**Hand-over after the visit: cutting and palletising cell**

The customer makes textile trim for carmakers. Roll goods are cut and piled by hand there. They want a gantry cell that slits the web, cuts it to length and piles the sheets on pallets. We would build two a year. The first must run before a new car model starts, so nothing may wait for special tooling.

- **Web:** from their unwinder behind the cell, up to 1,900 mm wide. Trim it to 1,840 mm and slit it into up to four lanes. Operators change lane widths without tools.
- **Sheets:** 1,250 mm long, to suit their presses, up to 20 kg. At least four a minute, two shifts a day.
- **Piles:** straight, up to 1,000 mm high with any shipping pallet, up to 1,500 kg. They leave to the right for a forklift, on a surface no more than 500 mm above the floor. One more full pallet must be able to wait near the exit. The slab may not be cut for a pit.
- **Space:** 8.5 m across the web, 10 m along it with doors open, 4 m high.
- **Supply:** 400 V three-phase, 15.4 kW for the drives; air at 6 bar; trim extraction through 50 mm hoses.
- **Hall:** dry, but full of lint. Its crane lifts 3 t.
- **Safety:** piles leave without anyone opening a guard. Safeguards stand at ISO 13855 distances. Anything that hangs must stay up if its drive fails.
- **Cost:** 250,000 euros to build each.

Our works builds one-off machines from steel plate and section. Section comes in 6 m lengths, and there is no budget for dies, moulds or castings.

## Design

**What the numbers ask for**

Four sheets a minute leaves 15 s for each. Over two shifts that is 3,840 cycles a day. Three loads matter: a 1,500 kg pile on the conveyor, a 20 kg sheet braked from full speed, and whatever hangs above the pile.

**Raise the cutter, not lower the pile**

The pile grows by a metre while the sheets arrive from one cutter. One answer is a scissor table that sinks as the pile grows. Without a pit, a table with that stroke closes at roughly 300 mm. With a 200 mm conveyor on top, the 500 mm limit is gone.

Another answer raises only the grippers and leaves the cutter fixed. The cut edge would then have to climb up to a metre to reach them.

So the grippers, slitter and guillotine all ride on one lifting frame, and the web stays level with the grippers. The price is lifting about 2.4 t instead of 1.5 t. The frame is 6.9 m long and our stock is 6 m, so each side is a 3.8 m arm butt-welded to a 3.1 m tail. Both are 100 x 250 S355 box.

The frame projects over the pallet bay from a portal with 2,550 mm between its columns. Two loaded grippers, estimated at 88 kg each, put about 860 N on each arm. At the nose, 3.04 m out, that bends the arm itself by FL³/3EI, about 1.3 mm; the span behind its support gives about as much again.

**Hanging 2.4 tonnes**

Four screw jacks would hold the frame by themselves, but four long screws with their gearboxes cost much more than chain. The cost aim decides for four 16B chains on two linked shafts.

The frame's centre of mass lies close to the front pair, so I count on those two alone: 23.2 kN / 2 = 11.6 kN each, about a fifth of the chain's 60 kN breaking load.

The sprockets have a 77.2 mm pitch radius, so the frame asks 23.2 x 77.2 = 1,790 N m. A 4 kW motor at 80:1 gives 1,990 N m at 145 mm/s. It starts with every sheet, so it runs on an inverter and not on contactors.

Chain can break. A 3,600 N m brake sits directly on the rear shaft. Two safety catchers, rated 15 kN each, grip hanging rods and hold the frame whatever fails in chains, shafts or drive. Four profile rails guide it.

**Two hands for a limp sheet**

One gripper would drag the sheet's tail across the pile. Two carry it flat by both edges. Gripper B brings the web to gripper A, A draws it to length, B takes the tail, and after the cut both carry the sheet out. Their rails lie 150 mm apart in height, so B's carriages can run past A's; the two bars never pass each other.

Each has a 1.5 kW servo and two toothed belts, a cheap drive for up to 2.6 m of travel. Stopping from 1.9 m/s in 0.1 s needs 88 x 19 = 1.7 kN; the peak is 2.1 kN.

Eight rubber-padded fingers 240 mm apart put two on each of four equal lanes. The jaw's 130 N m at 93 mm gives 1.4 kN. At a friction of 0.4 that holds 560 N, while the braked sheet pulls 20 x 19 = 380 N.

**Cutting cloth across and along**

A knife travelling across 1.9 m at 1 m/s takes about 2 s and pushes the loose lanes sideways. A guillotine takes 0.5 s and presses them straight down. Its 4 kW motor gives 300 N m on a 50 mm throw, so at least 6 kN. The upper blade is raked by one degree, 34 mm over its 1,930 mm, so it cuts progressively. It opens 60 mm above the web at its low end and passes 6 mm below it at its high end.

The blades run 0.1 mm apart, set by a shim. The ram therefore runs on preloaded carriages. The blade seat and the faces for its rails are milled in one setting after welding.

For slitting, five discs press on a hardened roll. A 40 mm cylinder at 6 bar gives 750 N on each. A hand lever clamps each head on a cross rail. Hoods behind the outer discs turn the trim into the extraction hoses.

**Carrying the pile out**

The pile stands on an 18 mm plywood carrier, its top 433 mm above the floor. For the forklift, a shipping pallet is laid on it first. Driven rollers would need a bearing pair and a drive for each roller. Four chains on polyethylene strips use the same chain size as the lift.

At a friction of 0.2 the pile asks 1,500 x 9.81 x 0.2 = 2.9 kN; each 1.1 kW drive pulls 4.1 kN. If the carrier bears on two chains only, the busier takes 59 % of the load. Its 100 x 40 x 5 track then sees about 76 MPa over a 1,420 mm span. The 3.8 m to the outer station take 21 s. An undriven deck for a waiting pallet stands right of the portal, 2.2 m behind the conveyor.

**Two a year, from plate and section**

At this volume plates are laser-cut, covers folded and beams sawn from box section. The front columns are folded from 5 mm sheet as channels that open outward, so cables can be laid before the side panel closes them. Welded parts get pads, which are milled afterwards. Motors, bearings, rails, belts and cylinders come from catalogues. Lint calls for sealed bearings and carriages and a filter on the cabinet's fan.

**Cables that follow the frame**

Five cables hang in a loop on the right of the frame, the air hose on the left. They are long enough for the frame's lowest position. Energy chains feed the grippers. The valves ride on the frame, so one hose is enough.

**Letting piles out and people not**

A fence, a rear guard with a locked door and a light curtain at the exit enclose the cell. Four photocells mute the curtain for a leaving pile. With a 0.18 s stop and 30 mm resolution, ISO 13855 asks 2,000 x 0.18 + 128 = 488 mm. From the curtain to the outermost bolt heads on the frame there are 497 mm.

**Building and servicing it**

The two side frames are welded, levelled and anchored. The lifting frame is fitted out on trestles, craned in, screwed to its carriages and given its catchers. Cross beams follow, and their dowel holes are reamed once the portal is square. Then come shafts, chains, conveyors, guards and cables. Jack screws level the frame on its chains. Knives are set through the rear door.

**Check against the brief**

- Web 1,900 mm: met; the rubber covers of the rolls are 1,960 mm long and the blades 1,930 mm.
- Trim to 1,840 mm, four lanes, no tools: met with five discs; a lane under 225 mm can slip between two fingers. The customer must name the narrowest; if it is under that, the fingers must sit closer.
- Sheet of 1,250 mm and 20 kg: met by calculation; grip on real cloth to be tested. Whether 6 kN at the blade and 750 N on a disc cut the thickest cloth isn't shown; its cutting force has to be measured.
- Four a minute: about 10 s a sheet (feed 2.5, cut 0.5, gripper runs 4.2, the rest about 2.5); to be tested.
- Pile 1,000 mm high: met; 1,131 mm pass under the exit bar.
- Pile 1,500 kg: met in chain pull and track stress.
- Straight piles: plates square the two sides. The ends depend on where the grippers let go; to be tested.
- Surface below 500 mm, no pit: met, at 433 mm.
- Waiting place: provided, but open for load; the deck's strength under 1,500 kg has to be worked out.
- Space: met; 7.5 m across, 8.75 m along with the door open, 3.45 m high.
- Supply: met for air and extraction; the cylinders are sized for 6 bar and the trim hoses are 50 mm. Open for power: the motors add up to 15.4 kW at their shafts, so all at once they draw more. The highest draw has to be worked out, and drives interlocked if it is over.
- ISO 13855: to be tested. Through the curtain 9 mm are left if the stop takes 0.18 s. Missed for reaching over its top at 2,100 mm: that asks 1,600 x 0.18 + 400 = 688 mm to the frame, and there are 497. A fixed pane above the exit bar must block that reach; its height has to be worked out.
- Piles leave with the guards shut: met; the photocells mute the curtain.
- Hanging loads: met by rating for the frame, 30 kN against 23.2 kN, to be tested at commissioning; the ram has its motor's brake, but nothing holds it if the gearbox fails. Missed there, and for the upper feed roll and the slitting discs, which sink up to 40 mm when the air is vented. The ram needs a spring-applied brake directly on its crank shaft; its size and mount have to be worked out. The cylinders of roll and discs need rod locks that close when the air goes. Both add weight to the frame, and the slitting heads must be taller, as the locks would cover their carriage screws; by how much has to be worked out.
- Crane: the frame is estimated at 2.4 t; to be weighed with crank brake and rod locks, also for the lift motor, whose 1,990 N m carry 2.6 t. Going in over the 3.1 m portal, the frame's top passes 4 m: the customer must say how high the hook reaches.
- Lint, two shifts a day: to be tested, above all at the slitting discs. Their bearings sit in the dust, which would get into plain 6204, so they are sealed ones of the same size, 6204-2RS. Bearing and crank life at 3,840 cycles a day has to be calculated.
- No special tooling: met; no piece needs a die or mould of its own. The car model's start and the parts' delivery times still have to be asked.
- Cost: not costed; to be priced against 250,000 euros before release. Chains, belts, catalogue units and welded plate serve it.

Weak spots I accept: the third conveyor chain lies under only the last 40 mm of the carrier. Chains wear, so the frame will need levelling again. One I don't accept: gripper A comes within about 150 mm of the front panes, which bow when pushed. The panes must be thicker and held along the three posts between them too, so that nobody leaning on them closes the gap; the thickness has to be worked out. The fence's top, at 2,140 mm, is also too low under ISO 13857 with a gripper so close behind; the fence must be raised, and its new height determined.

The model that follows still lacks the crank brake, the rod locks, the exit pane and the stiffer, higher front panes. I won't release it without them.

design.py (build123d, millimetres) builds the pieces and their assembly, and ends with product, the parts list, where each made piece names the folder of its shop programs. Its other words: bodies: what moves as one, the first standing still; joins: how the copies of a body hold; joints: a tree, each at 0 in the pose drawn; stops: copies that meet at the end of a range; loops: pins that close a linkage; couples: gears, screws, belts and cables; followers: pushed along until they touch; springs: their two ends; cables: drawn only; order: each copy with the way it comes from, and how far; show: about six seconds of the product at work; stands: false if it is held, hung or bolted down; mounted: what a wall, door or bench holds; yearly: how many are made in a year; spec: the ratings, loads, sizes and flows of such a product; drives: what moves each axis; tools: tool points with their payload; tolerances: datums, sizes and fits that matter, by piece. Part 1 of 7:

FILE: design.py
"""Gantry cutting and palletising cell: portal, lifting frame with cutter and two grippers, pallet conveyors, guards and controls."""

import math
from contextlib import contextmanager
from itertools import pairwise

from build123d import *


# x runs across the web, y against it toward the rear, z up. Heights on the lifting frame are those of the drawn pose.
# A box section is (width, height, wall); an upright one is (x, y, wall).

# Portal
HALF_WIDTH, HALF_CLEAR, HEIGHT = 1725, 1275, 3100
COLUMN_W, COLUMN_D, COLUMN_T, COLUMN_LIP = HALF_WIDTH - HALF_CLEAR, 650, 5, 60
FOOT_T, CAP_T, END_PLATE_T = 15, 10, 20  # all floor plates have one thickness
COLUMN_ANCHORS = [(x, y) for x in (-135, 135) for y in (-235, 235)]
REAR_COLUMN, REAR_X, REAR_Y = (200, 200, 8), 1625, 4500
REAR_ANCHORS = [(x, y) for x in (-60, 60) for y in (-150, 150)]
COLUMN_JACKS, REAR_JACKS = [(x, y) for x in (-135, 135) for y in (-165, 165)], [(0, -160), (0, 160)]  # levelling screws
SIDE_BEAM, BASE_RAIL, CROSS_BEAM, SIDE_POST = (150, 300, 5), (100, 150, 8), (150, 200, 5), (60, 60, 5)
SIDE_FROM, SIDE_TO = COLUMN_D, REAR_Y - REAR_COLUMN[1] / 2
BASE_RAIL_TOP, SIDE_BEAM_LOW = 300, HEIGHT - SIDE_BEAM[1]
FRONT_BEAM_Y, TOP_BEAM_Z, MID_BEAM_Z, REAR_BEAM_Z = 125, 2925, 2490, 2985
BEAM_BOLTS, BEAM_DOWELS = [(y, z) for y in (-40, 40) for z in (-65, 65)], [(0, -30), (0, 30)]
WINDOW_FROM, WINDOW_TO, WINDOW_TUBE, WINDOW_RAIL, PANE_T, PANEL_T, BAND_T = 1200, 3990, (40, 40, 3), (40, 40, 5), 4, 2, 5
CABLE_HOLE = (900, 420, 90)  # y, z and diameter, in the side panel and the cabinet
PANEL_HOLE_Y, COLUMN_HOLE_X = {1: CABLE_HOLE[0], -1: 300}, 360
WINDOW_L, POST_Y = WINDOW_TO - WINDOW_FROM, (WINDOW_FROM - 30, WINDOW_TO + 30)
UPPER_WINDOW, BAND, LOWER_WINDOW = (2200, 2795), (1950, 2195), (305, 1945)  # heights from and to
PORT_Y, PORT_L, PORT_H = (2035, 3155), 940, 200
PORT_SCREWS = [(y, z) for y in (-420, 420) for z in (-85, 85)]
PANEL_SCREW_Z = (450, 1100, 1790, 2060, 2700)
FRONT_PANEL_SCREWS = [(y, z) for y in (35, POST_Y[0]) for z in PANEL_SCREW_Z]
REAR_PANEL_SCREWS = [(y, z) for y in (POST_Y[1], REAR_Y) for z in PANEL_SCREW_Z[::2]]

# Chain 16B-1 to ISO 606 on 19 teeth, used throughout
CHAIN_PITCH, TEETH, CHAIN_ROLLER, CHAIN_PLATE, CHAIN_INSIDE, CHAIN_WIDTH, CHAIN_ROW = 25.4, 19, 15.88, 21, 17, 32, 32
CHAIN_R, CHAIN_TURN = CHAIN_PITCH / 2 / math.sin(math.pi / TEETH), 360 / TEETH / CHAIN_PITCH  # pitch radius; degrees for a mm of chain
# DIN 6885 keys by shaft: width, height, depth in the shaft. A key's seat is its place along the shaft and its length.
KEYS = {30: (8, 7, 4), 40: (12, 8, 5), 50: (14, 9, 5.5), 80: (22, 14, 9)}
KEY_PLAY, LEAD_IN = 0.12, 0.5  # in a hub's keyway, D10; on a shaft's ends
# Oval flange bearings by bore: length, width, bolt pitch, hole, flange, housing, height in all, inner ring's outside
FLANGE_BEARINGS = {30: (148, 80, 117, 16, 14, 31, 42, 44), 40: (175, 100, 144, 16, 15, 36, 51, 56), 50: (197, 115, 157, 19, 16, 40, 55, 66)}
# Hollow-shaft geared motors: bore, width, half housing, motor's offset, diameter and length, half pitch and size of the screws
LIFT_MOTOR, CUT_MOTOR, FEED_MOTOR = (80, 200, 150, 60, 220, 470, 100, 16), (50, 180, 110, 40, 220, 470, 70, 12), (40, 150, 95, 50, 200, 380, 60, 10)
BELT_MOTOR, DECK_MOTOR = (40, 120, 65, 0, 120, 330, 45, 8), (40, 130, 75, 75, 170, 300, 52, 8)
# Profile rails: rail width, height, waist, screw, counterbore and its depth; carriage height, gap, width, length, block, hole pitch, thread depth
RAIL_25, RAIL_35 = (23, 22, 16.6, 6, 11, 9, 40, 5.5, 48, 84, 58, 35, 9), (34, 29, 25, 8, 14, 12, 55, 7.5, 70, 112, 80, 50, 12)
IDLER_W, POST_D, POST_THREAD = 40, 40, (20, 34)

# Lift
LIFT_RANGE, LIFT_MARGIN, TRIP_MARGIN = (-1150, 150), 18, 4  # from buffer to buffer; how far before a buffer the work ends, and the overtravel switch trips
FIRST_SHEET = LIFT_RANGE[0] + LIFT_MARGIN
PILLOW_H, PILLOW_BOLTS, PILLOW_FOOT, PILLOW_SLOT, PILLOW_R = 88.9, 232, (292, 78, 35), (35, 25), 86  # UCP216
PILLOW_RING, PILLOW_SCREW_Z, RISER, BEARING_X = (100, -33, 83), 41, (80, 40), 1605  # the inner ring: outside, from, length
RISER_HALF, JACK_LUG, JACK_Z = PILLOW_FOOT[0] / 2 + 10, (70, 80, 20), 57
SHAFT_Z, LINK_PITCHES, LIFT_PITCHES = HEIGHT + RISER[1] + PILLOW_H, 127.5, 117.5  # even numbers of links: no cranked link bears the frame
SHAFT_Y = (1030, 1030 + LINK_PITCHES * CHAIN_PITCH)
SHAFT_TUBE, SHAFT_HALF, JOURNAL_D, JOURNAL_FROM = (101.6, 6.5), 1440, 80, 1410  # the front journals bend by 42 MPa at their welds
SHAFT_PLUG = [(88.4, 30), (101.6, 18)]  # diameter and length of each step
CHAIN_X, LINK_X, DRIVE_X = 1500, 1683, HALF_WIDTH + 45
BRAKE_X, BRAKE_D, BRAKE_L, BRAKE_FLANGE = DRIVE_X + LIFT_MOTOR[1], 440, 190, (250, 40, 20)
SPROCKET_KEY_L = 70  # form B, which bears over its whole length
SPROCKET_SEAT = SPROCKET_KEY_L + KEYS[JOURNAL_D][0]
LIFT_KEYS = [(CHAIN_X + 15, SPROCKET_SEAT), (LINK_X, SPROCKET_SEAT), (DRIVE_X + LIFT_MOTOR[1] / 2, 140), (BRAKE_X + BRAKE_L / 2, 140)]  # sprocket, link sprocket, motor, brake
JOURNALS = {"plain": (1645, LIFT_KEYS[:1]), "link": (1721, LIFT_KEYS[:2]), "drive": (BRAKE_X + BRAKE_L, LIFT_KEYS)}  # end, keys
DRIVE_BOLTS, DRIVE_PAD_AT = [(y, z) for y in (-125, 95) for z in (2850, 2960)], (-15, 2905)
IDLER_Z = SHAFT_Z - LIFT_PITCHES * CHAIN_PITCH
TAKE_UP_T, TAKE_UP_SLOTS, TAKE_UP_GAP = 6, (-105, 105), 20
LIFT_RAIL_X, LIFT_RAIL_Z, LIFT_RAIL_L, RAIL_PAD = 1340, 535, 1840, (60, 15)
LIFT_RAIL_HOLES = [40 + 160 * k for k in range(12)]  # every second hole of the rail
LIFT_CARRIAGES, GUIDE_HALF, GUIDE_T, BUFFER_X, BUFFER_H = (-160, 160), 215, 20, 1425, 38
GUIDE_SCREWS, BRACKET_T = [(x, k + y) for k in LIFT_CARRIAGES for x in (-25, 25) for y in (-25, 25)], 30
GUIDE_SHIM = 2  # nominal: each is cut from the sheet that fills the gap found
GUIDE_Y = COLUMN_D + RAIL_PAD[1] + RAIL_35[6] + GUIDE_SHIM
REAR_GUIDE_X = REAR_X - REAR_COLUMN[0] / 2 - RAIL_PAD[1] - RAIL_35[6] - GUIDE_SHIM
LIFT_ARM, ARM_END = (120, 200, 6), 1560
ARM_REACH = SHAFT_Y[0] - CHAIN_R - GUIDE_Y - GUIDE_T - LIFT_ARM[0]  # from the arm to the chain
ATTACHMENT_H, ATTACHMENT_T, ATTACHMENT_REACH = 15.9, 3.2, 41  # bent links K2 to ISO 606
ATTACHMENT_SCREWS = [(CHAIN_PITCH, (k + 0.5) * CHAIN_PITCH) for k in range(-3, 3)]
# A jack screw sets each corner of the frame by half a pitch up or down on its chain
ANCHOR_PLATE, ANCHOR_SCREWS, ANCHOR_GAP, ANCHOR_LUG = (110, 290, 20), [(x, z) for x in (-31, 31) for z in (-105, 105)], 15, (130, 70, 20)
ANCHOR_BACK, ANCHOR_TOP, ANCHOR_JACK_Y = ATTACHMENT_H + ANCHOR_PLATE[2], ANCHOR_PLATE[1] / 2 + ANCHOR_GAP, -ATTACHMENT_H - ANCHOR_PLATE[2] / 2
# Behind each front column, near the frame's centre of mass, a safety catcher rides on a rod that hangs from the side beam
CATCHER, CATCHER_X, CATCHER_Y, CATCHER_SCREWS, CATCHER_ROD_D, CATCHER_ROD_LOW = (100, 170), 1620, GUIDE_Y + GUIDE_T + LIFT_ARM[0] / 2, 26, 28, 680
CATCHER_T, CATCHER_PAD, CATCHER_PAD_X, ROD_HOLE_X, CATCHER_BOLTS = 25, (150, 100), -135, -25, [(x, y) for x in (-45, 45) for y in (-25, 25)]
HOOD_Y, HOOD_SCREW_Z = -185, (2990, 3060)
LINK_GUARD_Y, LINK_GUARD_L, LINK_GUARD_T, LINK_GUARD_SCREWS = (925, 2503), 1577, 2, (375, 1200)
CHAIN_SLIDE, SLIDE_FLOOR = (66, 38, 940), 8  # it bears the slack run of the link chain
TIE_X, TIE_Y, TIE_Z = -1660, (1200, 4080), 3290

# Lifting frame
FRAME_BEAM, FRAME_X, FRAME_Z, FRAME_FRONT, FRAME_SPLIT, FRAME_REAR = (100, 250, 6), 1190, 1935, -2300, 1500, 4600
FRAME_TAIL, NUT_BAR, PLUG_WELD = (100, 250, 5), (580, 40, 12), 14
FRAME_IN, FRAME_OUT = FRAME_X - FRAME_BEAM[0] / 2, FRAME_X + FRAME_BEAM[0] / 2
FRAME_LOW, FRAME_TOP = FRAME_Z - FRAME_BEAM[1] / 2, FRAME_Z + FRAME_BEAM[1] / 2
NOSE_BEAM, NOSE_Y, NOSE_Z, NOSE_PLATE_T = (80, 120, 4), FRAME_FRONT + 40, FRAME_TOP - 60, 15
NOSE_BOLTS = [(y, z) for y in (-18, 18) for z in (-35, 0, 35)]
TIE_BEAM, FRAME_TIE_Y, INFEED_Y, INFEED_Z = (100, 100, 5), 4000, 4380, 1855
CATCHER_Z = FRAME_Z + LIFT_ARM[1] / 2 + CATCHER_T
CHEEK_T, NUT_BAR_AT = 15, (-330, 2020)
CHEEK_BOLTS = [(NUT_BAR_AT[0] + y, NUT_BAR_AT[1]) for y in (-250, -90, 90, 250)]
CHEEK = [(-640, 1990), (-20, 1990), (-20, 2360), (-290, 2360), (-400, 2300), (-640, 2300)]
BRIDGE_BEAM, BRIDGE_Y, BRIDGE_Z, BRIDGE_BOLTS = (120, 160, 4), -470, 2200, [(y, z) for y in (-35, 35) for z in (-50, 50)]
WEB_Z = 1775  # the web's underside

PULLEY_TEETH, PULLEY_R, BELT_T, BELT_W, BELT_Z = 48, 60.4, 3, 30, 1991  # HTD 8M, pitch diameter 122
BELT_TURN = 360 / PULLEY_TEETH / 8  # degrees for a mm of belt
ROLLER_R, SHAFT_A, SHAFT_B_Y = 40, (-200, 2270), 1320
LANE_A, LANE_B, IDLERS_A, IDLER_B = 1085, 1007, (-2140, 830), -2040
ROLLER_Y = [SHAFT_A[0] + s * (PULLEY_R + BELT_T + ROLLER_R) for s in (-1, 1)]
ROLLER_Z = BELT_Z + PULLEY_R + BELT_T + ROLLER_R
MOTOR_NECK, NECK_L, SERVO_FLANGE_T, SERVO_SCREWS = (120, 120, 4), 130, 15, [(y, z) for y in (-68, 68) for z in (-68, 68)]
SERVO_X = FRAME_OUT + CHEEK_T + NECK_L + SERVO_FLANGE_T
SHAFT_A_TUBE, SHAFT_A_HALF, STUB_A_FROM = (50, 10), 1020, 960
RAIL_A_Z, RAIL_B_Z, RAIL_A_L, RAIL_L, RAIL_A_FROM, RAIL_B_FROM = 1860, 2010, 2824, 2704, -2112, -1962
RAIL_PITCH = 120  # every second hole of the rail
RAIL_A_HOLES, RAIL_HOLES = [92 + RAIL_PITCH * k for k in range(23) if k != 11], [72 + RAIL_PITCH * k for k in range(22)]
RAIL_SEAT, SEAT_HOLES = (30, 10), 11  # two seats lie under each rail
RAIL_X = FRAME_IN - RAIL_SEAT[1]
STOP_BLOCK, ABSORBER, ABSORBER_AT, ABSORBER_STROKE, OVERTRAVEL = (36, 50, 20), (25, 110), (19, 18), 25, 40  # its axis: from the arm, and above the rail's
CARRIAGE_X, CARRIAGES, CARRIAGE_A, BAR_A, BAR_B = RAIL_X - RAIL_25[6], (-60, 60), -1300, -2250, 150
RANGE_A, RANGE_B, JAW_ANGLE, SHEET_KG = (-710, 1910), (-2010, 490), 22, 20
RELEASE_A, HOME_A, HOME_B = RANGE_A[0] + OVERTRAVEL, RANGE_A[1] - OVERTRAVEL, RANGE_B[1] - OVERTRAVEL  # in work they stay 15 clear of the shock absorbers
GRIPPER_BAR, BAR_Z, BAR_HALF, BAR_END_T, ARM_T, SPACER_T = (100, 60, 5), 1840, 1023, 15, 12, 40
BAR_SCREWS = [(y, z) for y in (-28, 28) for z in (-14, 14)]
COUNTER_BAR, COUNTER_Y, PLUG_T, PLUG_SCREWS = (80, 40, 4), 185, 10, (-22, 22)
ROCKER_Y, ROCKER_D, ROCKER_HALF, FINGER_T, PAD = 92, 25, 885, 15, (15, 40, 5)
FINGER_X, LEVER_X, LEVER_PIN, HUB_R = [120 + 240 * k for k in range(-4, 4)], (-480, 480), (13, 64), 22
ROCKER_BLOCK_X, ROCKER_BLOCK_SCREWS = (-860.2, -410, 410, 860.2), (-12, 12)
JAW_CYLINDER_SCREWS, JAW_NUT_PLATE = [(x, y) for x in (-42, 42) for y in (-30, 10)], (104, 58, 10)
SHELF_FROM, SHELF_L = -60, 1930  # on gripper B the web lies on a shelf, and overhangs it for gripper A
RAMP_L, RAMP_ANGLE = 52, 30  # it leads a drooping edge up onto the counter bar of A
SEAT, CLAMP_SCREWS = (62, 120, 12), [(x, y) for x in (-21, 21) for y in (-40, 40)]
SEAT_TOP = BELT_Z - PULLEY_R - BELT_T

# Guided air cylinders, bore 40: body, yoke, screws in the body and in the yoke
GUIDED_BODY, GUIDED_YOKE, GUIDED_SCREWS, YOKE_SCREWS = (120, 54, 94), (118, 44, 12), [(x, z) for x in (-22, 22) for z in (25, 65)], (-25, 25)
# Centring
CENTRING_Y, CENTRING_BODY_X, CENTRING_X, CENTRING_L, CENTRING_Z, CENTRING_STROKE, CENTRING_SCREWS = -1700, 1145, 978, 1180, 1725, 50, (-90, -30, 30, 90)
CENTRING_LIP, LIP_GAP = (8, 75), 1  # at the first sheet the lip ends 1 above the board
CENTRING_T, CENTRING_PAD, CENTRING_HOSE_Y = 3, (76, 80, 15), CENTRING_Y + 120
CENTRING_AXIS_Z = FRAME_LOW - CENTRING_PAD[2] - GUIDED_BODY[1] / 2
# Each gripper's energy chain, 26 wide and 23 high, rolls in a trough under the rails: A's on the right, B's on the left
DRAG_X, DRAG_Z, DRAG_H, DRAG_R = 1116, 1742, 23, 38
TROUGH, TROUGH_TOP, TROUGH_FROM = (1460, 46, 2), 1842, {1: -900, -1: -620}
TOW_A, TOW_B, TOW_T, TOW_SCREWS = CARRIAGE_A - 140, 112, 5, [(100, -80), (124, -80)]
HOSE_OUTLETS = (CENTRING_HOSE_Y, TROUGH_FROM[1] - 60)
# The trailing loops to the frame
TRAY, TRAY_FROM, TRAY_Z, LOOP_X, LOOP_ARM, LOOP_Y = (1010, 80, 30, 3), 1020, 2100, 1625, (70, 30, 100), 2680
LOOP_HOLES = [(x, z) for z in (12, 33) for x in (0, -21, 21)]
LOOP_FALL_Z, LOOP_RISE_Z = 1250, 1500  # a loop falls plumb from the portal to the first height, turns, and rises plumb to the frame from the second
FRAME_TRAY_Z, CLEAT = 2140, (20, 160, 18)
CLEATS = {1: [(y, 2085) for y in (1420, 1730, 2050, 2400)], -1: [(y, 2015) for y in (-1500, -1100, -740, 80, 500, 950, 1300, 1600)]}

# Guillotine
CUT_Y, BLADE_GAP, BLADE_HALF, RAKE, UPPER_BLADE, LOWER_BLADE, BEVEL = 970, 0.1, 965, 1, (8, 120), (12, 80), 40
BLADE_Z, BLADE_SCREW_X, BLADE_SCREW_UP, LOWER_SCREW_Z = 1852, [240 * k + 120 for k in range(-4, 4)], 85, 1722
BLADE_BEAM, HANGER_X, HANGER_T, HANGER = (150, 120, 5), 1150, 15, (870, 2330, 1615)
BLADE_SHIM, APRON, APRON_Y = (2 * BLADE_HALF, 78, 1), (60, 40, 3), 905  # the shim is chosen to set the gap between the blades
RAM_BEAM, RAM_BEAM_HALF, CUT_TIE = (100, 150, 5), 1060, (100, 100, 8)
RAM_T, RAM_LOW, RAM_EAR, RAM_TOP, RAM_HALF, STAND_X, STAND_T = 17.5, 1900, 2175, 2375, 1130, 1200, 20
RAM_Y = CUT_Y - BLADE_GAP - UPPER_BLADE[0] - RAM_T / 2
RAM_FOOT, BELT_WINDOW = [(935, RAM_LOW), (975, 1830), (RAM_HALF, 1830)], (LANE_B - 23, LANE_B + 23, 1920, 2162)  # beside the web; belts B pass through the ram
BLADE_SEAT, SEAT_LEDGE, BLADE_SEAT_Y = (20, 100), 10, CUT_Y + LOWER_BLADE[0] + BLADE_SHIM[2]
# The ram runs without play on four preloaded carriages of the grippers' type, the lower pair level with the blade
RAM_RAIL_X, RAM_RAIL_Z, RAM_RAIL_L, RAM_CARRIAGES = 1095, WEB_Z + 1, 580, (1922, 2282)
RAM_RAIL_HOLES = [RAM_RAIL_L / 2 + s * x for s in (-1, 1) for x in (90, 270)]  # every third hole of the rail
RAM_POST, RAM_POST_Y, POST_BRACE_Z = (70, 45), RAM_Y + RAM_T / 2 + RAIL_25[6], 2250
CRANK_Z, CRANK_D, CRANK_HALF, THROW, STRAP_L, STRAP_T, STRAP_X = 2640, 50, 1198, 50, 280, 25, 1040
WRIST_Z, LUG_T, CRANK_PLAY = CRANK_Z + THROW - STRAP_L, 15, 0.05
ECCENTRIC, LINER, ECCENTRIC_SCREWS = [(190, 20), (169.7, STRAP_T + 0.4)], (180.09, 170), [(-50, 30), (50, 30)]
STRAP_R, NIPPLE_ANGLE = 112, 45
WRIST_PIN, WRIST_LUG_X = [(34, 6), (24.96, 60)], (STRAP_T + LUG_T + 1) / 2
CUT_TIE_Y, CUT_TIE_Z, TORQUE_T, BELT_MOTOR_X = 1190, 2350, 8, -500
CUT_TORQUE_SCREWS, BELT_TORQUE_SCREWS = [(-60, CUT_TIE_Y + y) for y in (-25, 25)], [(BELT_MOTOR_X - 60, CUT_TIE_Z + z) for z in (-25, 25)]
HOLD_BAR, HOLD_Y, HOLD_Z, HOLD_X, HOLD_ROD_D, HOLD_LUG = (50, 30, 4), 1010, 1810, (-560, 560), 20, (50, 50)
HOLD_SPRING = {"wire": 3.5, "outer": 32, "active_coils": 20, "free_length": 240, "fitted_length": 200}
HOLD_LUG_Z = HOLD_Z + HOLD_BAR[1] + HOLD_SPRING["fitted_length"]

SLIT_Y, FEED_PITCHES, ROLL_HALF, ROLL_D, ANVIL_D, ROLL_BORE, FEED_TUBE_D, STUB_D = CUT_Y + 700, 20, 1000, 151, 150.5, 131, 139, 40
FEED_Y, ROLL_Z = SLIT_Y + FEED_PITCHES * CHAIN_PITCH, WEB_Z - ROLL_D / 2
NIP_Z, ROLL_HUB, STUB_FROM, FEED_CHAIN_X, FEED_PLATE_T, BEARING_PAD_T = ROLL_Z + ROLL_D - 1, [(130.8, 35)], 965, 1280, 15, 15
STUBS = {"nip": (1122, []), "sprocket": (1325, [(FEED_CHAIN_X + 17, 45)]), "drive": (1425, [(1350, 80)])}  # end, keys
FEED_PAD_T, FEED_PLATE_BOLTS = 20, [(y, z) for y in (-70, 70) for z in (1870, 2000)]
ANVIL_SOFT = 60  # the anvil's ends stay soft where the hubs are welded in
COVER_HALF, COVER_T = ROLL_HALF - 20, (ROLL_D - FEED_TUBE_D - 0.1) / 2
TABLE_W, TABLE_Y = 330, (1400, 1924)
DISC_D, DISC_T, DISC_LAND, DISC_BORE, HEAD_X, HEAD_STROKE, HEAD_PLATE_T = 200, 14, 0.4, 46.97, [460 * k for k in range(-2, 3)], 40, 12
DISC_Z = ROLL_Z + ANVIL_D / 2 + DISC_D / 2
YOKE_Z, HOLDER_X, HOLDER_T, DISC_AXLE = DISC_Z + 130, 58, 12, [(27, 51), (20, 13.8)]
HEAD_BODY_Z, SLIT_RAIL_Z, CLAMP_Z = YOKE_Z + GUIDED_YOKE[2] + HEAD_STROKE, 2190, 2240
SLIT_POST, SLIT_BEAM, SLIT_BEAM_Y = (140, 220, 15), (100, 150, 6), SLIT_Y + GUIDED_BODY[1] / 2 + HEAD_PLATE_T + RAIL_25[6]
SLIT_RAIL_HALF, SLIT_RAIL_HOLES = 1040, [s * x for s in (-1, 1) for x in range(60, 1040, 240)]  # every fourth hole of the rail
FRAME_TRAY_Y = SLIT_BEAM_Y + SLIT_BEAM[0]
LOWER_HALF = HANGER_X - 10  # anvil and feed roll reach to their bearings, so their stubs bend by 17 MPa at most
LOWER_STUB_FROM, ANVIL_STUB_END = LOWER_HALF - ROLL_HUB[0][1], 1214
# Two guided cylinders press the nip roll on with up to 1500 N, or lift it by 40
NIP_X, NIP_YOKE_Z, NIP_STROKE, NIP_BRACKET_T = FRAME_IN - BEARING_PAD_T - GUIDED_BODY[1] / 2, NIP_Z + 90, 40, 10
NIP_BODY_Z = NIP_YOKE_Z + GUIDED_YOKE[2] + NIP_STROKE
# Behind each outer knife a hood turns the edge trim down through the table, into a hose of the plant's extractor
TRIM_X, TRIM_Y, TRIM_Z, TRIM_D, TRIM_SCREWS, TRIM_FLANGE = HEAD_X[-1] + 35, 1480, 1690, 50, (-43, 43), (110, 64, 12)

# Conveyors: the origin of each lies under its head shaft, on its middle line
DECK_Y, DECK_W, DECK_Z, DECK_PLATE_T, STRAND_PITCH, STRAND_GAP = -1585, 2230, 392, 3, 446, 44
STRANDS, PLATE_Y = [STRAND_PITCH * (k - 1.5) for k in range(4)], [STRAND_PITCH * k for k in range(-2, 3)]
CONVEYORS = {"Deck": (4590, 122, 165), "Bay": (1210, 108, 115)}  # head shaft's x, pitches between the shafts, plates' reach past the head
WEAR_STRIP, STRIP_HOLE, STRIP_SINK = (16, 5), 6.6, 11.2  # wide holes let all screws start; the strip gives as their heads seat
HEAD_Z = DECK_Z + WEAR_STRIP[1] + CHAIN_ROLLER / 2 - CHAIN_R
CHANNEL_H, CHANNEL_T, CHANNEL_END, TAIL_OVER = 200, 5, -100, 82
TRACK, BEARER, BEARER_Z, LEG_Y, FOOT_ANCHOR = (100, 40, 5), (60, 60, 3), 322, (-900, 0, 900), 85
CONVEYOR_BEARER, HEAD_BEARER_X, STRIP_SCREWS = (60, 60, 5), -300, 6
HEAD_PLATE, HEAD_SCREWS, END_BEAM_X = (-230, 170, 110, 15), [(x, z) for x in (-195, -135) for z in (240, 345)], 130
HEAD_SHAFT_D, HEAD_SHAFT = 40, (-DECK_W / 2 + 2, DECK_W / 2 + 145)
SKIRT_T, SKIRT, FRONT_SKIRT, FRONT_SKIRT_SCREWS = 3, [(0, 150), (190, 90), (190, 30)], (-2110, -235), (-2000, -1450, -900, -350)
END_SKIRT, SKIRT_SCREW_Z = (-1115, 1365), (230, 360)
LEAD_PLATE, NUT_PLATE, NUT_PLATE_AT = (300, STRAND_PITCH - STRAND_GAP), (100, 140, 12), (-165, 292)
PALLET, PALLET_X, PALLET_Y, BATTEN, BATTEN_LEAD = (1870, 1300, 18), 3820, -1990, (40, 15), (12, 9)
# A pair of battens straddles the first chain, which is 36 over its pins; a second pair does so when the board is turned round
PIN_END = 2
BATTEN_GAP = CHAIN_WIDTH + 2 * PIN_END + 2
BATTEN_Y = [side * (PALLET_Y - DECK_Y - STRANDS[0]) + s * (BATTEN_GAP + BATTEN[0]) / 2 for side in (-1, 1) for s in (-1, 1)]
LIFTING_HOLES = (1560, 1980)  # in the edge plates, near the deck's tail
MUTING_X, CELL_RAIL, CELL_RAIL_FROM = (1470, 1725, 1905, 2160), (40, 6, 1660), 1415  # two cells inside the light curtain and two outside
PALLET_Z, PALLET_STOP = HEAD_Z + CHAIN_R + CHAIN_PLATE / 2, (30, 120, 35)
SPARE_FROM, SPARE_L, SPARE_Y, SPARE_W, SLAT_W, BACK_RAIL = 1750, 2950, 2745, 1950, 350, (480, 750)
SPARE_BEARERS, SLAT_PITCH, SPARE_SIDE = (130, 1475, 2700), 385, (130, 395)
BED_FROM, BED_PANEL, BED_PANELS, BED_BEARER_X, BED_LEG_Y = -120, (2440, 1130), 4, (-900, 0, 900), (260, 2260, 4260)
BED_RIB, BED_RIB_Y = (5, 37), (-280, 0, 280)  # they carry a fitter

# Fence
FENCE_Y, FENCE_HALF, FENCE_TOP, BLACK_BEAM, YELLOW_BEAM, BLACK_LOW = -3180, 1925, 2140, (120, 200, 4), (120, 160, 6), 105
FENCE_LOW, FENCE_LEG_X = BLACK_LOW + BLACK_BEAM[1] + YELLOW_BEAM[1], (-1700, 0, 1700)
SILL, FENCE_TUBE, FENCE_RAIL, GATE_POST, FENCE_FACE = (50, 150, 5), (50, 50, 3), (50, 50, 5), (140, 50, 5), FENCE_Y - 35
CORNER_X, GATE_X, FENCE_POST_X, FENCE_TAB_X, TAB_SCREWS = -1715, 1760, (-1000, 0, 1000), (-1400, -500, 500, 1400), (-22, 22)
RETURN_FROM, RETURN_PITCH, RETURN_BAYS = FENCE_FACE + FENCE_TUBE[1], 915, 3
RETURN_L = RETURN_PITCH * RETURN_BAYS + FENCE_TUBE[0]
POST_LOW, POST_HIGH = FENCE_LOW + SILL[1], FENCE_TOP - FENCE_TUBE[1]
FENCE_PANES = [(-1340, 670), (-500, 980), (500, 980), (1340, 670)]  # middle and width
RETURN_SCREW_Z, KICK_PLATE = (800, 1350, 1900), (RETURN_L - 110, 200, 2)
SCREEN_X, SCREEN_Y, SCREEN_PANES, SCREEN_Z, SCREEN_H = -1900, (-391, -121), (230, 415), 1100, 2080  # round servo A's way, from the floor to the fence's top
SCREEN_SCREWS = (-960, -320, 320, 960)
# The light curtain's receivers stand on a post behind the gate post; sheets close the floor beside the conveyor, up to the lowest beam
GRID_POST, GRID_POST_X, GRID_POST_Y, GRID_LEAD_Z, POST_INLET_Z = (100, 50, 5), 1783, -3088, 800, 60
LOWER_GRID, UPPER_GRID = (1799, 650), (1762, 1500)  # x of the beams, and the middle of emitter and receiver
LANE_GUARD, LANE_GUARD_X, LANE_GUARD_Z = (358, 380, 30, 3), 1735, 240
# The rear guard and its door; the web comes in over a roll on top of it
GUARD_Y, GUARD_LOW, GUARD_TOP, GUARD_T, GUARD_LIP, GUARD_END = 4700, 160, 2660, 1.5, 30, 1608
GUARD_POST, ENTRY_Z, GUARD_H, WING_SCREWS = (50, 80, 3), 2750, (GUARD_TOP - GUARD_LOW) / 2, (-500, 500)
GUARD_Z = [GUARD_LOW + k * GUARD_H for k in (0.5, 1.5)]  # two tiers of panels
DOOR_GAP, DOOR_ANGLE, DOOR_STOP_Z = 8, 110, (500, 2200)
GUARD_PANEL_W = (2 * FRAME_IN - FENCE_RAIL[0] - 2 * DOOR_GAP) / 3  # two fixed panels and the door
DOOR_X = (FRAME_IN - GUARD_PANEL_W - 2 * DOOR_GAP, FRAME_IN)
HINGE, HINGE_Z = (20, 120, 12), (400, 2200)  # barrel, length, and how far its axis stands off
BARRIER_X, BARRIER_Z, BARRIER_TAB_T, BARRIER_SCREWS = 1705, 1590, 8, (-48, 48)
TRUNK_X, TRUNK_W, TRUNK_H, TRUNK_FROM, TRUNK_L = -2190, 520, 440, -3100, 2650
RECEIVER_D, RECEIVER_L, RECEIVER_Y, SADDLE_SCREWS = 280, 2380, -1700, [(x, y) for x in (-160, 160) for y in (-900, 900)]
AIR_HOOD, AIR_HOOD_Y, AIR_HOOD_SCREWS = (360, 600, 440), -1350, [(x, y) for x in (-205, 205) for y in (-220, 220)]
RISER_BOX, RISER_X, RISER_ANCHORS = (320, 450, 1800), -1892, [(-90, -265), (-90, 265)]

# Controls
CABINET, CABINET_X, CABINET_Y, CABINET_Z, CABINET_T, FAN_Z = (630, 400, 830), 2335, 800, 100, 2, 135
DOOR_SCREWS, CHASSIS_SCREWS = [(x, z) for x in (-297, 297) for z in (120, 710)], [(x, z) for x in (-255, 255) for z in (60, 785)]
NOTICE, NOTICE_X, NOTICE_Y, NOTICE_Z, NOTICE_POSTS = (1170, 1050), 2565, 745, 935, (-565, 565)
NOTICE_SCREWS = [(x, z) for x in NOTICE_POSTS for z in (1030, 1860)]
DESK_X, DESK_Y, DESK, DESK_RING_Z, DESK_TOP_T = 4030, 700, (490, 550, 560), 120, 5
CONSOLE, CONSOLE_AT, CONSOLE_SLOPE, CONSOLE_FRONT = (440, 430), (110, -120), 18, 170
COVER, COVER_FLANGE = (650, 86, 28, 4), 30  # over the cables on the floor
COVERS = [*((x, y, 90) for x in (1880, 2797) for y in (-150, 501)), (3270, 905, 0), (1800, 1420, 90), (1800, 4080, 90)]
COVER_ANCHORS = [(s * 250, s * (COVER[1] + COVER_FLANGE + 2) / 2) for s in (-1, 1)]
FLOOR_BOX, CONDUIT_Y, CONDUIT_X = (4610, -2700), -2580, 1490  # a conduit runs from the box along the deck to the fence
DUCT_Y, DUCT_LOW = 4445, 130  # two trays cover the lift drive's cables up the rear panel
DESK_MAST_X, DESK_MAST_H, DESK_HOLE, CABINET_LEGS = -150, 1030, (105, 120), (270, 130)

EARTH_STUDS = {"cabinet": (CABINET_X + 100, CABINET_Y + 120, CABINET_Z + CABINET_T), "door": (CABINET_X - 100, CABINET_Y, CABINET_Z + 60),
               "column": (1540, COLUMN_D - COLUMN_T, 320), "frame": (FRAME_X, 2980, FRAME_TOP), "conveyor": (-700, DECK_W / 2, 300)}

# Bought devices, each held by two screws M5 through its ears: length, width
DEVICES = {"Junction box": (440, 140, 175), "Frame box": (400, 80, 160), "Valve terminal": (260, 80, 70), "Overtravel switch": (40, 18, 89),
           "Home switch": (40, 20, 20), "Pallet photocell": (50, 20, 30), "Light grid": (640, 45, 80),
           "Grid receiver": (640, 40, 45), "Fence box": (520, 40, 40), "Muting lamp": (60, 70, 70), "Sheet counter": (110, 70, 35), "Warning lamp": (50, 50, 30),
           "Air service unit": (160, 70, 110), "Label printer": (300, 150, 220), "Touch screen": (200, 170, 12), "Stop button": (50, 50, 35), "Reset button": (50, 50, 30),
           "Inverter": (200, 70, 170), "Servo drive": (200, 55, 170), "Controller": (200, 110, 80), "Safety relay": (100, 45, 110),
           "Power supply": (120, 70, 120), "Contactor": (90, 55, 100), "Breaker row": (230, 90, 75), "Terminal row": (420, 50, 45), "Isolator": (70, 70, 50),
           "Filter fan": (220, 220, 30), "Upper grid": (1200, 30, 45), "Height sensor": (60, 50, 150),
           "Door lock": (180, 44, 45), "Door handle": (120, 40, 50),
           "Floor box": (130, 130, 100)}
FAN_D, FAN_DEPTH = 180, 80  # the fan's duct and motor reach into the cabinet
EAR, EAR_T, CLINCH_HOLE = 22, 4, 6.4  # in sheet under 5 the screws go into clinch nuts
EDGE_BREAK = 0.4  # on the cut edges of sheets that a hand meets

UP, DOWN, RIGHT, LEFT, REAR, FRONT = (Vector(v) for v in ((0, 0, 1), (0, 0, -1), (1, 0, 0), (-1, 0, 0), (0, 1, 0), (0, -1, 0)))
SIDES = (1, -1)
ON_BASE, UNDER_TOP = (Align.CENTER, Align.CENTER, Align.MIN), (Align.CENTER, Align.CENTER, Align.MAX)
CLEARANCE = {5: 5.5, 6: 6.6, 8: 9, 10: 11, 12: 13.5, 16: 17.5, 20: 22}
PITCH = {5: 0.8, 6: 1, 8: 1.25, 10: 1.5, 12: 1.75, 16: 2, 20: 2.5}
WASHER_T = {12: 2.5, 16: 3, 20: 3}
CORE = {6: 5, 8: 6.8, 10: 8.5, 12: 10.2, 20: 17.5}


# ---------------------------------------------------------------- Features

def facing(spot, way, along=None):
    """A place whose z points the given way; if that is level, its y points up."""
    if along is None:
        along = RIGHT if abs(way.Z) > 0.9 else UP.cross(way)
    return Plane(spot, along, way).location


def spots(place, points, z=0):
    """Points of a pattern on a place."""
    return [(place * Pos(x, y, z)).position for x, y in points]


def square(half):
    return rectangle(-half, half, -half, half)


def bar(start, way, length, w, h, wall=0):
    """A length of flat bar or, with a wall, of box section."""
    with BuildSketch(Plane(facing(start, way))) as section:
        if wall:
            RectangleRounded(w, h, 2 * wall)
            RectangleRounded(w - 2 * wall, h - 2 * wall, wall, mode=Mode.SUBTRACT)
        else:
            Rectangle(w, h)
    extrude(section.sketch, amount=length, dir=way)


def rod(start, way, length, d, wall=0, mode=Mode.ADD):
    """A length of round bar or, with a wall, of tube."""
    with BuildSketch(Plane(facing(start, way))) as section:
        Circle(d / 2)
        if wall:
            Circle(d / 2 - wall, mode=Mode.SUBTRACT)
    extrude(section.sketch, amount=length, dir=way, mode=mode)


def rectangle(u0, u1, v0, v1):
    return [(u0, v0), (u1, v0), (u1, v1), (u0, v1)]


def plate(plane, corners, t, radius=4, mode=Mode.ADD):
    """A flat outline with rounded corners, t thick from the plane."""
    with BuildSketch(plane) as outline:
        Polygon(*corners, align=None)
        if radius:
            fillet(outline.vertices(), radius)
    extrude(outline.sketch, amount=t, dir=plane.z_dir, mode=mode)


def folded(plane, corners, t, length):
    """Sheet folded along a path; the metal lies to the path's left."""
    radius, points = t if t < 6 else (1.25 if t < 12 else 1.75) * t, [Vector(c) for c in corners]
    runs = [(b - a).normalized() for a, b in pairwise(points)]
    lefts = [Vector(-run.Y, run.X) for run in runs]
    mitres = [lefts[0], *((a + b) / (1 + a.dot(b)) for a, b in pairwise(lefts)), lefts[-1]]
    behind = [p + m * t for p, m in zip(points, mitres)]
    with BuildSketch(plane) as section:
        Polygon(*points, *behind[::-1], align=None)
        for k, (a, b) in enumerate(pairwise(runs), 1):
            outer, inner = (points[k], behind[k]) if a.cross(b).Z > 0 else (behind[k], points[k])
            fillet(section.vertices().sort_by_distance(outer)[0], radius + t)
            fillet(section.vertices().sort_by_distance(inner)[0], radius)
    extrude(section.sketch, amount=length, dir=plane.z_dir)


def break_edges(sheet, t):
    """Chamfers the cut edges of a sheet, t thick, on both sides."""
    cut = sheet.faces().filter_by(lambda face: 2 * face.area < t * face.outer_wire().length)
    chamfer(cut.edges().filter_by(lambda edge: edge.length > t + 0.01), EDGE_BREAK)


def drill(way, mouths, d, depth):
    """Holes into a face that looks the given way; at a thread's size they are tapped."""
    with Locations(*[facing(mouth, way) for mouth in mouths]):
        Cylinder(d / 2, depth, align=UNDER_TOP, mode=Mode.SUBTRACT)


def tap_blind(way, mouths, d, depth):
    drill(way, mouths, d, depth)
    drill(way, mouths, CORE[d], depth + 3 * PITCH[d])


def slots(way, middles, length, w, depth, turn=0):
    with BuildSketch(*[Plane(facing(middle, way)) for middle in middles]) as outline:
        SlotOverall(length, w, rotation=turn)
    extrude(outline.sketch, amount=depth, dir=-way, mode=Mode.SUBTRACT)


def key_seats(d, seats):
    """Keyways on top of a shaft that lies along x."""
    w, _, depth = KEYS[d]
    for x, length in seats:
        slots(UP, [(x, 0, d / 2)], length, w, depth)


def keyed_bore(d, start, length, centre_y=0):
    """A bore along z with its keyway toward +y."""
    w, h, depth = KEYS[d][0] + KEY_PLAY, *KEYS[d][1:]
    rod((0, centre_y, start), UP, length, d, mode=Mode.SUBTRACT)
    plate(Plane.XY.offset(start), rectangle(-w / 2, w / 2, centre_y, centre_y + d / 2 - depth + h + 0.3), length, 0, Mode.SUBTRACT)


def turned_outline(steps, lead=0.5):
    """Radius and height along the outside of a turned piece, with a chamfer at both ends."""
    points, z = [], 0
    for d, length in steps:
        points += [(d / 2, z), (d / 2, z := z + length)]
    (first, _), (last, _) = points[0], points[-1]
    return [(first - lead, 0), (first, lead), *points[1:-1], (last, z - lead), (last - lead, z)]


def turned(outline, bore=0):
    """A piece of revolution about z."""
    with BuildSketch(Plane.XZ) as half:
        Polygon((bore / 2, outline[0][1]), *outline, (bore / 2, outline[-1][1]), align=None)
    revolve(half.sketch, Axis.Z)


def ears(device, place, z=0):
    """Where the two screws of a device stand."""
    reach = (DEVICES[device][0] + EAR) / 2
    return spots(place, [(-reach, 0), (reach, 0)], z)


def tap_for(devices, depth, origin=Location(), wired=False):
    """Screw holes for a list of (device, place), in a piece whose origin stands at the given place; wired: with a cable hole behind each."""
    for device, place in devices:
        local = origin.inverse() * place
        drill(Plane(local).z_dir, ears(device, local), 5 if depth >= 5 else CLINCH_HOLE, depth)
        if wired:
            drill(Plane(local).z_dir, [local.position], 25 if DEVICES[device][1] >= 70 else 14, depth)


# ---------------------------------------------------------------- Where the devices sit

def on_side_panel(y, z):
    return facing((HALF_WIDTH + PANEL_T, y, z), RIGHT, UP)


def on_chassis(x, z, along=UP):
    return facing((CABINET_X + x, CHASSIS_Y, CABINET_Z + z), FRONT, along)


CHASSIS_Y = CABINET_Y + CABINET[1] - CABINET_T - 23
CONSOLE_PLACE = Pos(DESK_X + CONSOLE_AT[0], DESK_Y + CONSOLE_AT[1], DESK[2] + DESK_TOP_T)
CONSOLE_FACE = CONSOLE_PLACE * Pos(0, 0, CONSOLE_FRONT) * Rot(CONSOLE_SLOPE, 0, 0)
ON_TOP_BEAM = [("Junction box", facing((0, FRONT_BEAM_Y, TOP_BEAM_Z - CROSS_BEAM[1] / 2), DOWN))]
ON_COLUMN = [*(("Overtravel switch", facing((1520, COLUMN_D, FRAME_Z + end + s * (LIFT_ARM[1] / 2 - TRIP_MARGIN)), REAR)) for s, end in zip((-1, 1), LIFT_RANGE)),  # in work the lift arm stays 5 short of its face
             ("Height sensor", facing((1490, COLUMN_D, 2700), REAR))]  # it looks down on the catcher plate
ON_PANEL = [("Light grid", on_side_panel(125, LOWER_GRID[1])), ("Muting lamp", on_side_panel(135, 1060)), ("Sheet counter", on_side_panel(735, 2470)), ("Warning lamp", on_side_panel(545, 2400)),
            ("Upper grid", on_side_panel(80, UPPER_GRID[1]))]  # it carries the curtain on to the fence's height
ON_GATE_POST = [("Fence box", facing((GATE_X - 45, FENCE_FACE, 900), FRONT, UP))]
ON_GRID_POST = [*((name, facing((x, GRID_POST_Y + GRID_POST[1] / 2, z), REAR, UP)) for name, (x, z) in (("Grid receiver", LOWER_GRID), ("Upper grid", UPPER_GRID))),
                ("Muting lamp", facing((GRID_POST_X + GRID_POST[0] / 2, GRID_POST_Y, 1130), RIGHT, UP))]
DOOR_POST_X = DOOR_X[0] - FENCE_RAIL[0] / 2
ON_DOOR_POST = [(name, facing((DOOR_POST_X, GUARD_Y, z), REAR, UP)) for name, z in (("Door lock", 1100), ("Stop button", 1300), ("Reset button", 1420))]
ON_DOOR = [("Door handle", facing((DOOR_X[0] + 35, GUARD_Y, 1100), REAR, UP))]
CELL_RAIL_PLACE = Pos(CELL_RAIL_FROM, DECK_Y + PLATE_Y[1], BEARER_Z + BEARER[1] / 2)
ON_CELL_RAIL = [("Pallet photocell", CELL_RAIL_PLACE * Pos(x - CELL_RAIL_FROM, 0, CELL_RAIL[1])) for x in MUTING_X]
ON_FRAME_ARM = [("Home switch", facing((FRAME_IN, middle + end + s * reach, z), LEFT))  # at both ends of the travel, 4 from A's clamp seat and B's carriage
                for middle, travel, reach, z in ((CARRIAGE_A, RANGE_A, 50, 1915), (BAR_B, RANGE_B, 90, 1972)) for s, end in zip((-1, 1), travel)]
ON_LEFT_TAIL = [("Stop button", facing((-FRAME_X, FEED_Y + 220, FRAME_TOP), UP, REAR))]  # within reach of the nip and the knives
ON_FRAME_TAIL = [("Frame box", facing((FRAME_X, 2650, FRAME_TOP), UP, REAR)), ("Valve terminal", facing((FRAME_X, 2150, FRAME_TOP), UP, REAR))]
ON_STAND = [("Home switch", facing((STAND_X, RAM_Y, RAM_TOP + 14), LEFT))]  # 4 above the ram
ON_BEARER = [("Pallet photocell", facing((HEAD_BEARER_X, PLATE_Y[1], BEARER_Z + BEARER[1] / 2), UP, REAR))]  # it looks up through the plate
ON_RISER = [("Air service unit", facing((RISER_X - 103, 0, 800), FRONT, UP))]
ON_DESK = [("Label printer", facing((DESK_X - 50, DESK_Y - 215, DESK[2] + DESK_TOP_T), UP))]
ON_CONSOLE = [("Touch screen", CONSOLE_FACE * Pos(40, 230, 0)), ("Stop button", CONSOLE_FACE * Pos(-150, 110, 0) * Rot(0, 0, 90)),
              ("Reset button", CONSOLE_FACE * Pos(-150, 280, 0) * Rot(0, 0, 90))]
ON_CABINET = [("Isolator", facing((CABINET_X + CABINET[0] / 2, CABINET_Y + 200, CABINET_Z + 650), RIGHT, UP)),
              ("Filter fan", facing((CABINET_X - CABINET[0] / 2, CABINET_Y + 200, CABINET_Z + FAN_Z), LEFT))]
ON_CHASSIS = [*(("Inverter", on_chassis(-220 + 76 * k, 640)) for k in range(5)), *(("Servo drive", on_chassis(155 + 62 * k, 640)) for k in range(2)),
              ("Controller", on_chassis(-150, 430, RIGHT)), ("Safety relay", on_chassis(30, 430)), ("Power supply", on_chassis(110, 430)),
              *(("Contactor", on_chassis(120 + 70 * k, 275)) for k in range(2)), ("Breaker row", on_chassis(-120, 275, RIGHT)), ("Terminal row", on_chassis(0, 70, RIGHT)),
              *(("Breaker row", on_chassis(x, 155, RIGHT)) for x in (-137.5, 137.5))]


# ---------------------------------------------------------------- Materials, finishes and bought units

STEEL, STRONG, SHAFTING, TEMPERED, TOOL = "mild steel S235", "structural steel S355", "steel C45", "alloy steel 42CrMo4", "tool steel O1"
STAINLESS, ALUMINIUM, EXTRUDED, BRONZE, RUBBER, GLAZING = "stainless steel 304", "aluminium 6061-T6", "aluminium 6063-T6", "phosphor bronze", "rubber NBR", "PC"
FOLDING = "aluminium 5052-H32"
WHITE, ORANGE, YELLOW, AMBER, GREY, SLATE = "#dfe3e0 paint", "#e8a020 paint", "#e8b020 paint", "#e08a18 paint", "#5f7478 paint", "#44575a paint"
DARK, BLACK, PALE, GREEN, CREAM, BLUE_GREY = "#1f2a28 paint", "#141816 paint", "#cfdccf paint", "#3f6a48 paint", "#dcdcc4 paint", "#a9bcc8 paint"
CLEAR, ZINC, BRIGHT, DARK_STEEL, MOTOR, CAST = "clear", "zinc steel", "steel", "blackened steel", "#2c4f55 paint", "#3a4a48 paint"

LIFT_DRIVE = "bevel geared motor 400 V 4 kW, 80:1, hollow shaft 80, with brake and absolute encoder"
CUT_DRIVE = "bevel geared motor 400 V 4 kW, 12:1, hollow shaft 50, with brake"
FEED_DRIVE = "bevel geared motor 400 V 2.2 kW, 22:1, hollow shaft 40, with encoder"
CONVEYOR_DRIVE = "worm geared motor 400 V 1.1 kW, 60:1, hollow shaft 40"
DRIVE_A = "servo motor 400 V 1.5 kW with brake, absolute encoder and planetary reducer 10:1, hollow shaft 30"
DRIVE_B = "servo motor 400 V 1.5 kW with brake, absolute encoder and right-angle reducer 10:1, hollow shaft 40"
SHAFT_BRAKE = "spring-applied twin-disc shaft brake 3600 N m, 400 V 240 W with rectifier, bore 80"
DISC_BEARING = "sealed ball bearing 6204-2RS, 20 x 47 x 14"
CATCHER_UNIT = "safety catcher for 15 kN, holding 30 kN, released by air, with state switch and hard-chromed rod 28"
ABSORBER_UNIT, HINGE_UNIT = "hydraulic shock absorber M25 x 1.5, stroke 25, 135 J, with lock nut", "weld-on door hinge 20 x 120 with stop at 110 degrees"
GUIDED_AIR = "guided air cylinder, bore 40, stroke 50, with flow controls and reed switches"
JAW_AIR = "compact air cylinder, bore 50, stroke 30, with foot, clevis, flow controls and reed switches"
LIFT_GUIDE, GRIPPER_GUIDE = "linear guide size 35, rail 1840 with two sealed carriages", "preloaded linear guide size 25, rail cut to length, with two sealed carriages"
SLITTER_GUIDE = "linear guide size 25, rail 2080 with five sealed carriages"
FLANGE_UNIT, PILLOW_UNIT = {d: f"sealed flange bearing unit UCFL2{d // 5:02}" for d in FLANGE_BEARINGS}, "sealed pillow block bearing unit UCP216"
IDLER_SPROCKET = "idler sprocket 16B-1, 19 teeth, on sealed ball bearings, bore 20"
IDLER_PULLEY, BELT_ROLLER = "idler pulley HTD 8M, 48 teeth, on sealed ball bearings, bore 20", "belt roller 80 x 36 on sealed ball bearings, bore 20"

DEVICE_TYPES = {  # as ordered: name, grams, colour
    "Junction box": ("terminal box IP65, 40 terminals", 5200, WHITE), "Frame box": ("terminal box IP65 with remote inputs, 24 V", 4100, WHITE),
    "Valve terminal": ("valve terminal, eleven 5/2 solenoid valves, 24 V 1 W each", 1900, "aluminium"), "Overtravel switch": ("safety proximity switch 24 V", 210, YELLOW),
    "Home switch": ("inductive switch 24 V", 40, "black plastic"),
    "Pallet photocell": ("diffuse photocell 24 V with background suppression at 50", 50, "black plastic"), "Light grid": ("safety light curtain emitter 24 V, type 4, resolution 30, field 600, side window", 1500, AMBER),
    "Grid receiver": ("safety light curtain receiver 24 V, type 4, resolution 30, field 600, with fixed blanking", 1300, GREY), "Fence box": ("slim terminal box IP65", 900, WHITE),
    "Muting lamp": ("muting lamp 24 V 3 W", 240, "#3f7f9f plastic"), "Warning lamp": ("warning lamp with sounder 24 V 3 W", 130, WHITE),
    "Sheet counter": ("counter display 24 V 2 W", 420, "#8a3030 plastic"), "Reset button": ("push button in a box, 24 V", 130, WHITE),
    "Air service unit": ("lockable valve, filter, regulator, dump valve and pressure switch G1/2, 24 V", 1600, WHITE), "Label printer": ("pallet label printer 24 V 60 W", 6500, "#c0281e plastic"),
    "Touch screen": ("touch panel 10 inch, 24 V 12 W", 900, "black plastic"), "Stop button": ("emergency stop button in a box, two contacts", 150, "#c0281e plastic"),
    "Inverter": ("frequency inverter 400 V 4 kW, 9.5 A, with safe torque off and braking resistor", 2100, "dark grey plastic"),
    "Servo drive": ("servo drive 400 V, 4 A, 12 A peak, with safe torque off", 1800, "dark grey plastic"),
    "Controller": ("programmable controller 24 V, 48 inputs, 32 outputs, field bus", 900, "grey plastic"), "Safety relay": ("configurable safety relay 24 V, two channels, with muting, speed monitor and delayed outputs", 350, "yellow plastic"),
    "Power supply": ("power supply 400 V to 24 V 20 A, with eight electronically fused outputs", 1300, "aluminium"), "Contactor": ("contactor 400 V 40 A, four poles, coil 24 V", 900, "grey plastic"),
    "Breaker row": ("row of circuit breakers on DIN rail, 400 V", 1700, "white plastic"), "Terminal row": ("row of terminals with earth bar on DIN rail", 950, "grey plastic"),
    "Isolator": ("main switch 400 V 40 A, lockable", 380, "#c0281e plastic"),
    "Filter fan": ("cabinet filter fan 24 V 40 W, 300 m3/h, with louvre", 1900, "grey plastic"),
    "Upper grid": ("safety light curtain twin stick 24 V, emitter and receiver in one, type 4, resolution 30, field 1200", 1800, WHITE), "Height sensor": ("laser distance sensor 24 V, 2 m, side window", 300, "black plastic"),
    "Door lock": ("coded guard lock 24 V, two channels, with escape release", 600, "yellow plastic"), "Door handle": ("door handle with the guard lock's coded bolt", 450, "black plastic"),
    "Floor box": ("die-cast terminal box 24 V, IP65, with conduit glands", 900, WHITE)}


def bought(name, grams, finish=BRIGHT, material="steel", **more):
    return {"bought": name, "grams": grams, "finish": finish, "material": material, **more}


# ---------------------------------------------------------------- Bought parts

CAP_HEAD, BUTTON_HEAD = {5: 8.5, 6: 10, 8: 13, 10: 16, 12: 18, 16: 24, 20: 30}, {5: (9.5, 2.75), 6: (10.5, 3.3), 8: (14, 4.4)}
HEX_HEAD, SOCKET = {12: (18, 7.5), 16: (24, 10), 20: (30, 12.5)}, {5: 4, 6: 5, 8: 6, 10: 8, 12: 10, 16: 14, 20: 17}


def socket(top, across, depth):
    with BuildSketch(Plane.XY.offset(top)) as hexagon:
        RegularPolygon(across / 2, 6, major_radius=False)
    extrude(hexagon.sketch, amount=-depth, mode=Mode.SUBTRACT)


def make_screw(d, length):  # ISO 4762
    with BuildPart() as screw:
        turned([(d / 2, -length), (d / 2, 0), (CAP_HEAD[d] / 2, 0), (CAP_HEAD[d] / 2, d)])
        socket(d, SOCKET[d], 0.55 * d)
    return screw.part


def make_button_screw(d, length):  # ISO 7380
    across, high = BUTTON_HEAD[d]
    with BuildPart() as screw:
        turned([(d / 2, -length), (d / 2, 0), (across / 2, 0), (across / 2, 0.3 * high), (0.45 * d, high)])
        socket(high, SOCKET[d] - 1, 0.6 * high)
    return screw.part


def make_bolt(d, length):  # ISO 4017
    with BuildPart() as bolt:
        with BuildSketch():
            RegularPolygon(HEX_HEAD[d][0] / 2, 6, major_radius=False)
        extrude(amount=HEX_HEAD[d][1])
        Cylinder(d / 2, length, align=UNDER_TOP)
    return bolt.part


def make_countersunk_screw(d, length):  # ISO 10642
    with BuildPart() as screw:
        turned([(d / 2, -length), (d / 2, -0.62 * d), (1.12 * d, 0)])
        socket(0, SOCKET[d] - 1, 0.4 * d)
    return screw.part


def make_set_screw(d, length):  # ISO 4026
    with BuildPart() as screw:
        turned([(d / 2 - 0.6, -length), (d / 2, 0.6 - length), (d / 2, 0)])
        socket(0, d / 2, 0.39 * length)
    return screw.part


def make_anchor(d, grip):
    with BuildPart() as anchor:
        Cylinder(d / 2, grip + 1.4 * d, align=ON_BASE)
        rod((0, 0, grip), UP, 3, 2 * d)
        with BuildSketch(Plane.XY.offset(grip + 3)):
            RegularPolygon(0.75 * d, 6, major_radius=False)
        extrude(amount=0.85 * d)
    return anchor.part


def make_nut(d, high):
    with BuildPart() as nut:
        with BuildSketch():
            RegularPolygon(HEX_HEAD[d][0] / 2, 6, major_radius=False)
            Circle(d / 2, mode=Mode.SUBTRACT)
        extrude(amount=high)
    return nut.part


def make_ring(outside, inside, length):
    with BuildPart() as ring:
        rod((0, 0, 0), UP, length, outside, (outside - inside) / 2)
    return ring.part


def make_pin(d, length):
    with BuildPart() as pin:
        turned(turned_outline([(d, length)], d / 10))
    return pin.part


def make_key(d, length):
    w, h, _ = KEYS[d]
    with BuildPart() as key:
        with BuildSketch():
            SlotOverall(length, w)
        extrude(amount=h)
    return key.part


def make_sprocket_key():
    return plain_plate(SPROCKET_KEY_L, *KEYS[JOURNAL_D][:2], 0)


def toothed_rim(middle, gap=90):
    """One row of sprocket teeth about z, with a gap at the given angle."""
    seat = CHAIN_ROLLER / 2 + 0.15
    with BuildSketch(Plane.XY.offset(middle - 8)) as rim:
        Circle(CHAIN_R + 7)
        with PolarLocations(CHAIN_R, TEETH, gap):
            Circle(seat, mode=Mode.SUBTRACT)
            Polygon((-3, -7.4), (8, -12.6), (8, 12.6), (-3, 7.4), align=None, mode=Mode.SUBTRACT)
    extrude(rim.sketch, amount=16)


def hub_screw(d, hub, z):
    """The thread of a hub's set screw, which comes in from +x."""
    return [{"male": False, "d": 8, "pitch": PITCH[8], "from": [hub / 2, 0, z], "to": [d / 2, 0, z]}]


def make_sprocket(d, rows=1, gap=90, hub=(-8, 42)):
    with BuildPart() as sprocket:
        for z in (0,) if rows == 1 else (-CHAIN_ROW / 2, CHAIN_ROW / 2):
            toothed_rim(z, gap)
        rod((0, 0, hub[0]), UP, hub[1] - hub[0], d + 40)
        keyed_bore(d, hub[0], hub[1] - hub[0])
        drill(RIGHT, [(d / 2 + 20, 0, 25 if rows == 1 else 0)], 8, 22)
    return sprocket.part


def make_idler_sprocket():
    with BuildPart() as wheel:
        toothed_rim(IDLER_W / 2)
        rod((0, 0, 4), UP, IDLER_W - 8, 62)
        rod((0, 0, 0), UP, IDLER_W, 32.1, mode=Mode.SUBTRACT)
    return wheel.part


def make_chain(pitches, phase=0, rows=1, pins=0):
    """A loop round sprockets at x = 0 and further along x."""
    span, width = pitches * CHAIN_PITCH, CHAIN_WIDTH + (rows - 1) * CHAIN_ROW
    rollers = []
    for s in (k + phase for k in range(round(2 * pitches + TEETH))):
        back = s >= pitches + TEETH / 2
        s -= back * (pitches + TEETH / 2)
        turn = max(s - pitches, 0) * 2 * math.pi / TEETH
        x, y = min(s, pitches) * CHAIN_PITCH + CHAIN_R * math.sin(turn), CHAIN_R * math.cos(turn)
        rollers.append((span - x, -y) if back else (x, y))
    bands = []
    for z in (-width / 2 - pins, width / 2 - (CHAIN_WIDTH - CHAIN_INSIDE) / 2):
        with BuildPart() as band:
            with BuildSketch(Plane.XY.offset(z)), Locations((span / 2, 0)):
                SlotCenterToCenter(span, 2 * CHAIN_R + CHAIN_PLATE)
                SlotCenterToCenter(span, 2 * CHAIN_R - CHAIN_PLATE, mode=Mode.SUBTRACT)
            extrude(amount=(CHAIN_WIDTH - CHAIN_INSIDE) / 2 + pins)
        bands.append(band.part.solid())
    with BuildPart() as roller:
        with BuildSketch():
            RegularPolygon(CHAIN_ROLLER / 2, 8)
        extrude(amount=(width - CHAIN_WIDTH + CHAIN_INSIDE) / 2, both=True)
    one = roller.part.solid()
    return Part(Compound([*bands, *(one.moved(Location(spot)) for spot in rollers)]).wrapped)


def make_chain_attachment():
    half, t, high = CHAIN_WIDTH / 2, ATTACHMENT_T, ATTACHMENT_H + CHAIN_PLATE / 2
    with BuildPart() as links:
        plate(Plane.XZ.offset(-3 * CHAIN_PITCH), [(half, 0), (ATTACHMENT_REACH, 0), (ATTACHMENT_REACH, t), (half + t, t), (half + t, high), (half, high)], 6 * CHAIN_PITCH, 0)
        drill(UP, [(x, y, t) for x, y in ATTACHMENT_SCREWS], 6.6, t)
    return links.part


def make_chain_slide():
    """The origin is that of the guard it lies in."""
    (w, h, length), middle = CHAIN_SLIDE, LINK_GUARD_L / 2
    side = [(length / 2, 0), (length / 2, h - 12), (length / 2 - 60, h)]
    with BuildPart() as guide:
        plate(Plane.YZ.offset(LINK_X - HALF_WIDTH - w / 2), [*((middle + y, z) for y, z in side), *((middle - y, z) for y, z in side[::-1])], w, 0)
        with Locations(*[(-35, y, h) for y in LINK_GUARD_SCREWS]):
            CounterBoreHole(3.3, 6, h - SLIDE_FLOOR)
    return guide.part


def ring_screw(d):
    _, _, _, _, _, _, high, rim = FLANGE_BEARINGS[d]
    return [{"male": False, "d": 6, "pitch": PITCH[6], "from": [0, rim / 2, high - 5.5], "to": [0, d / 2, high - 5.5]}]
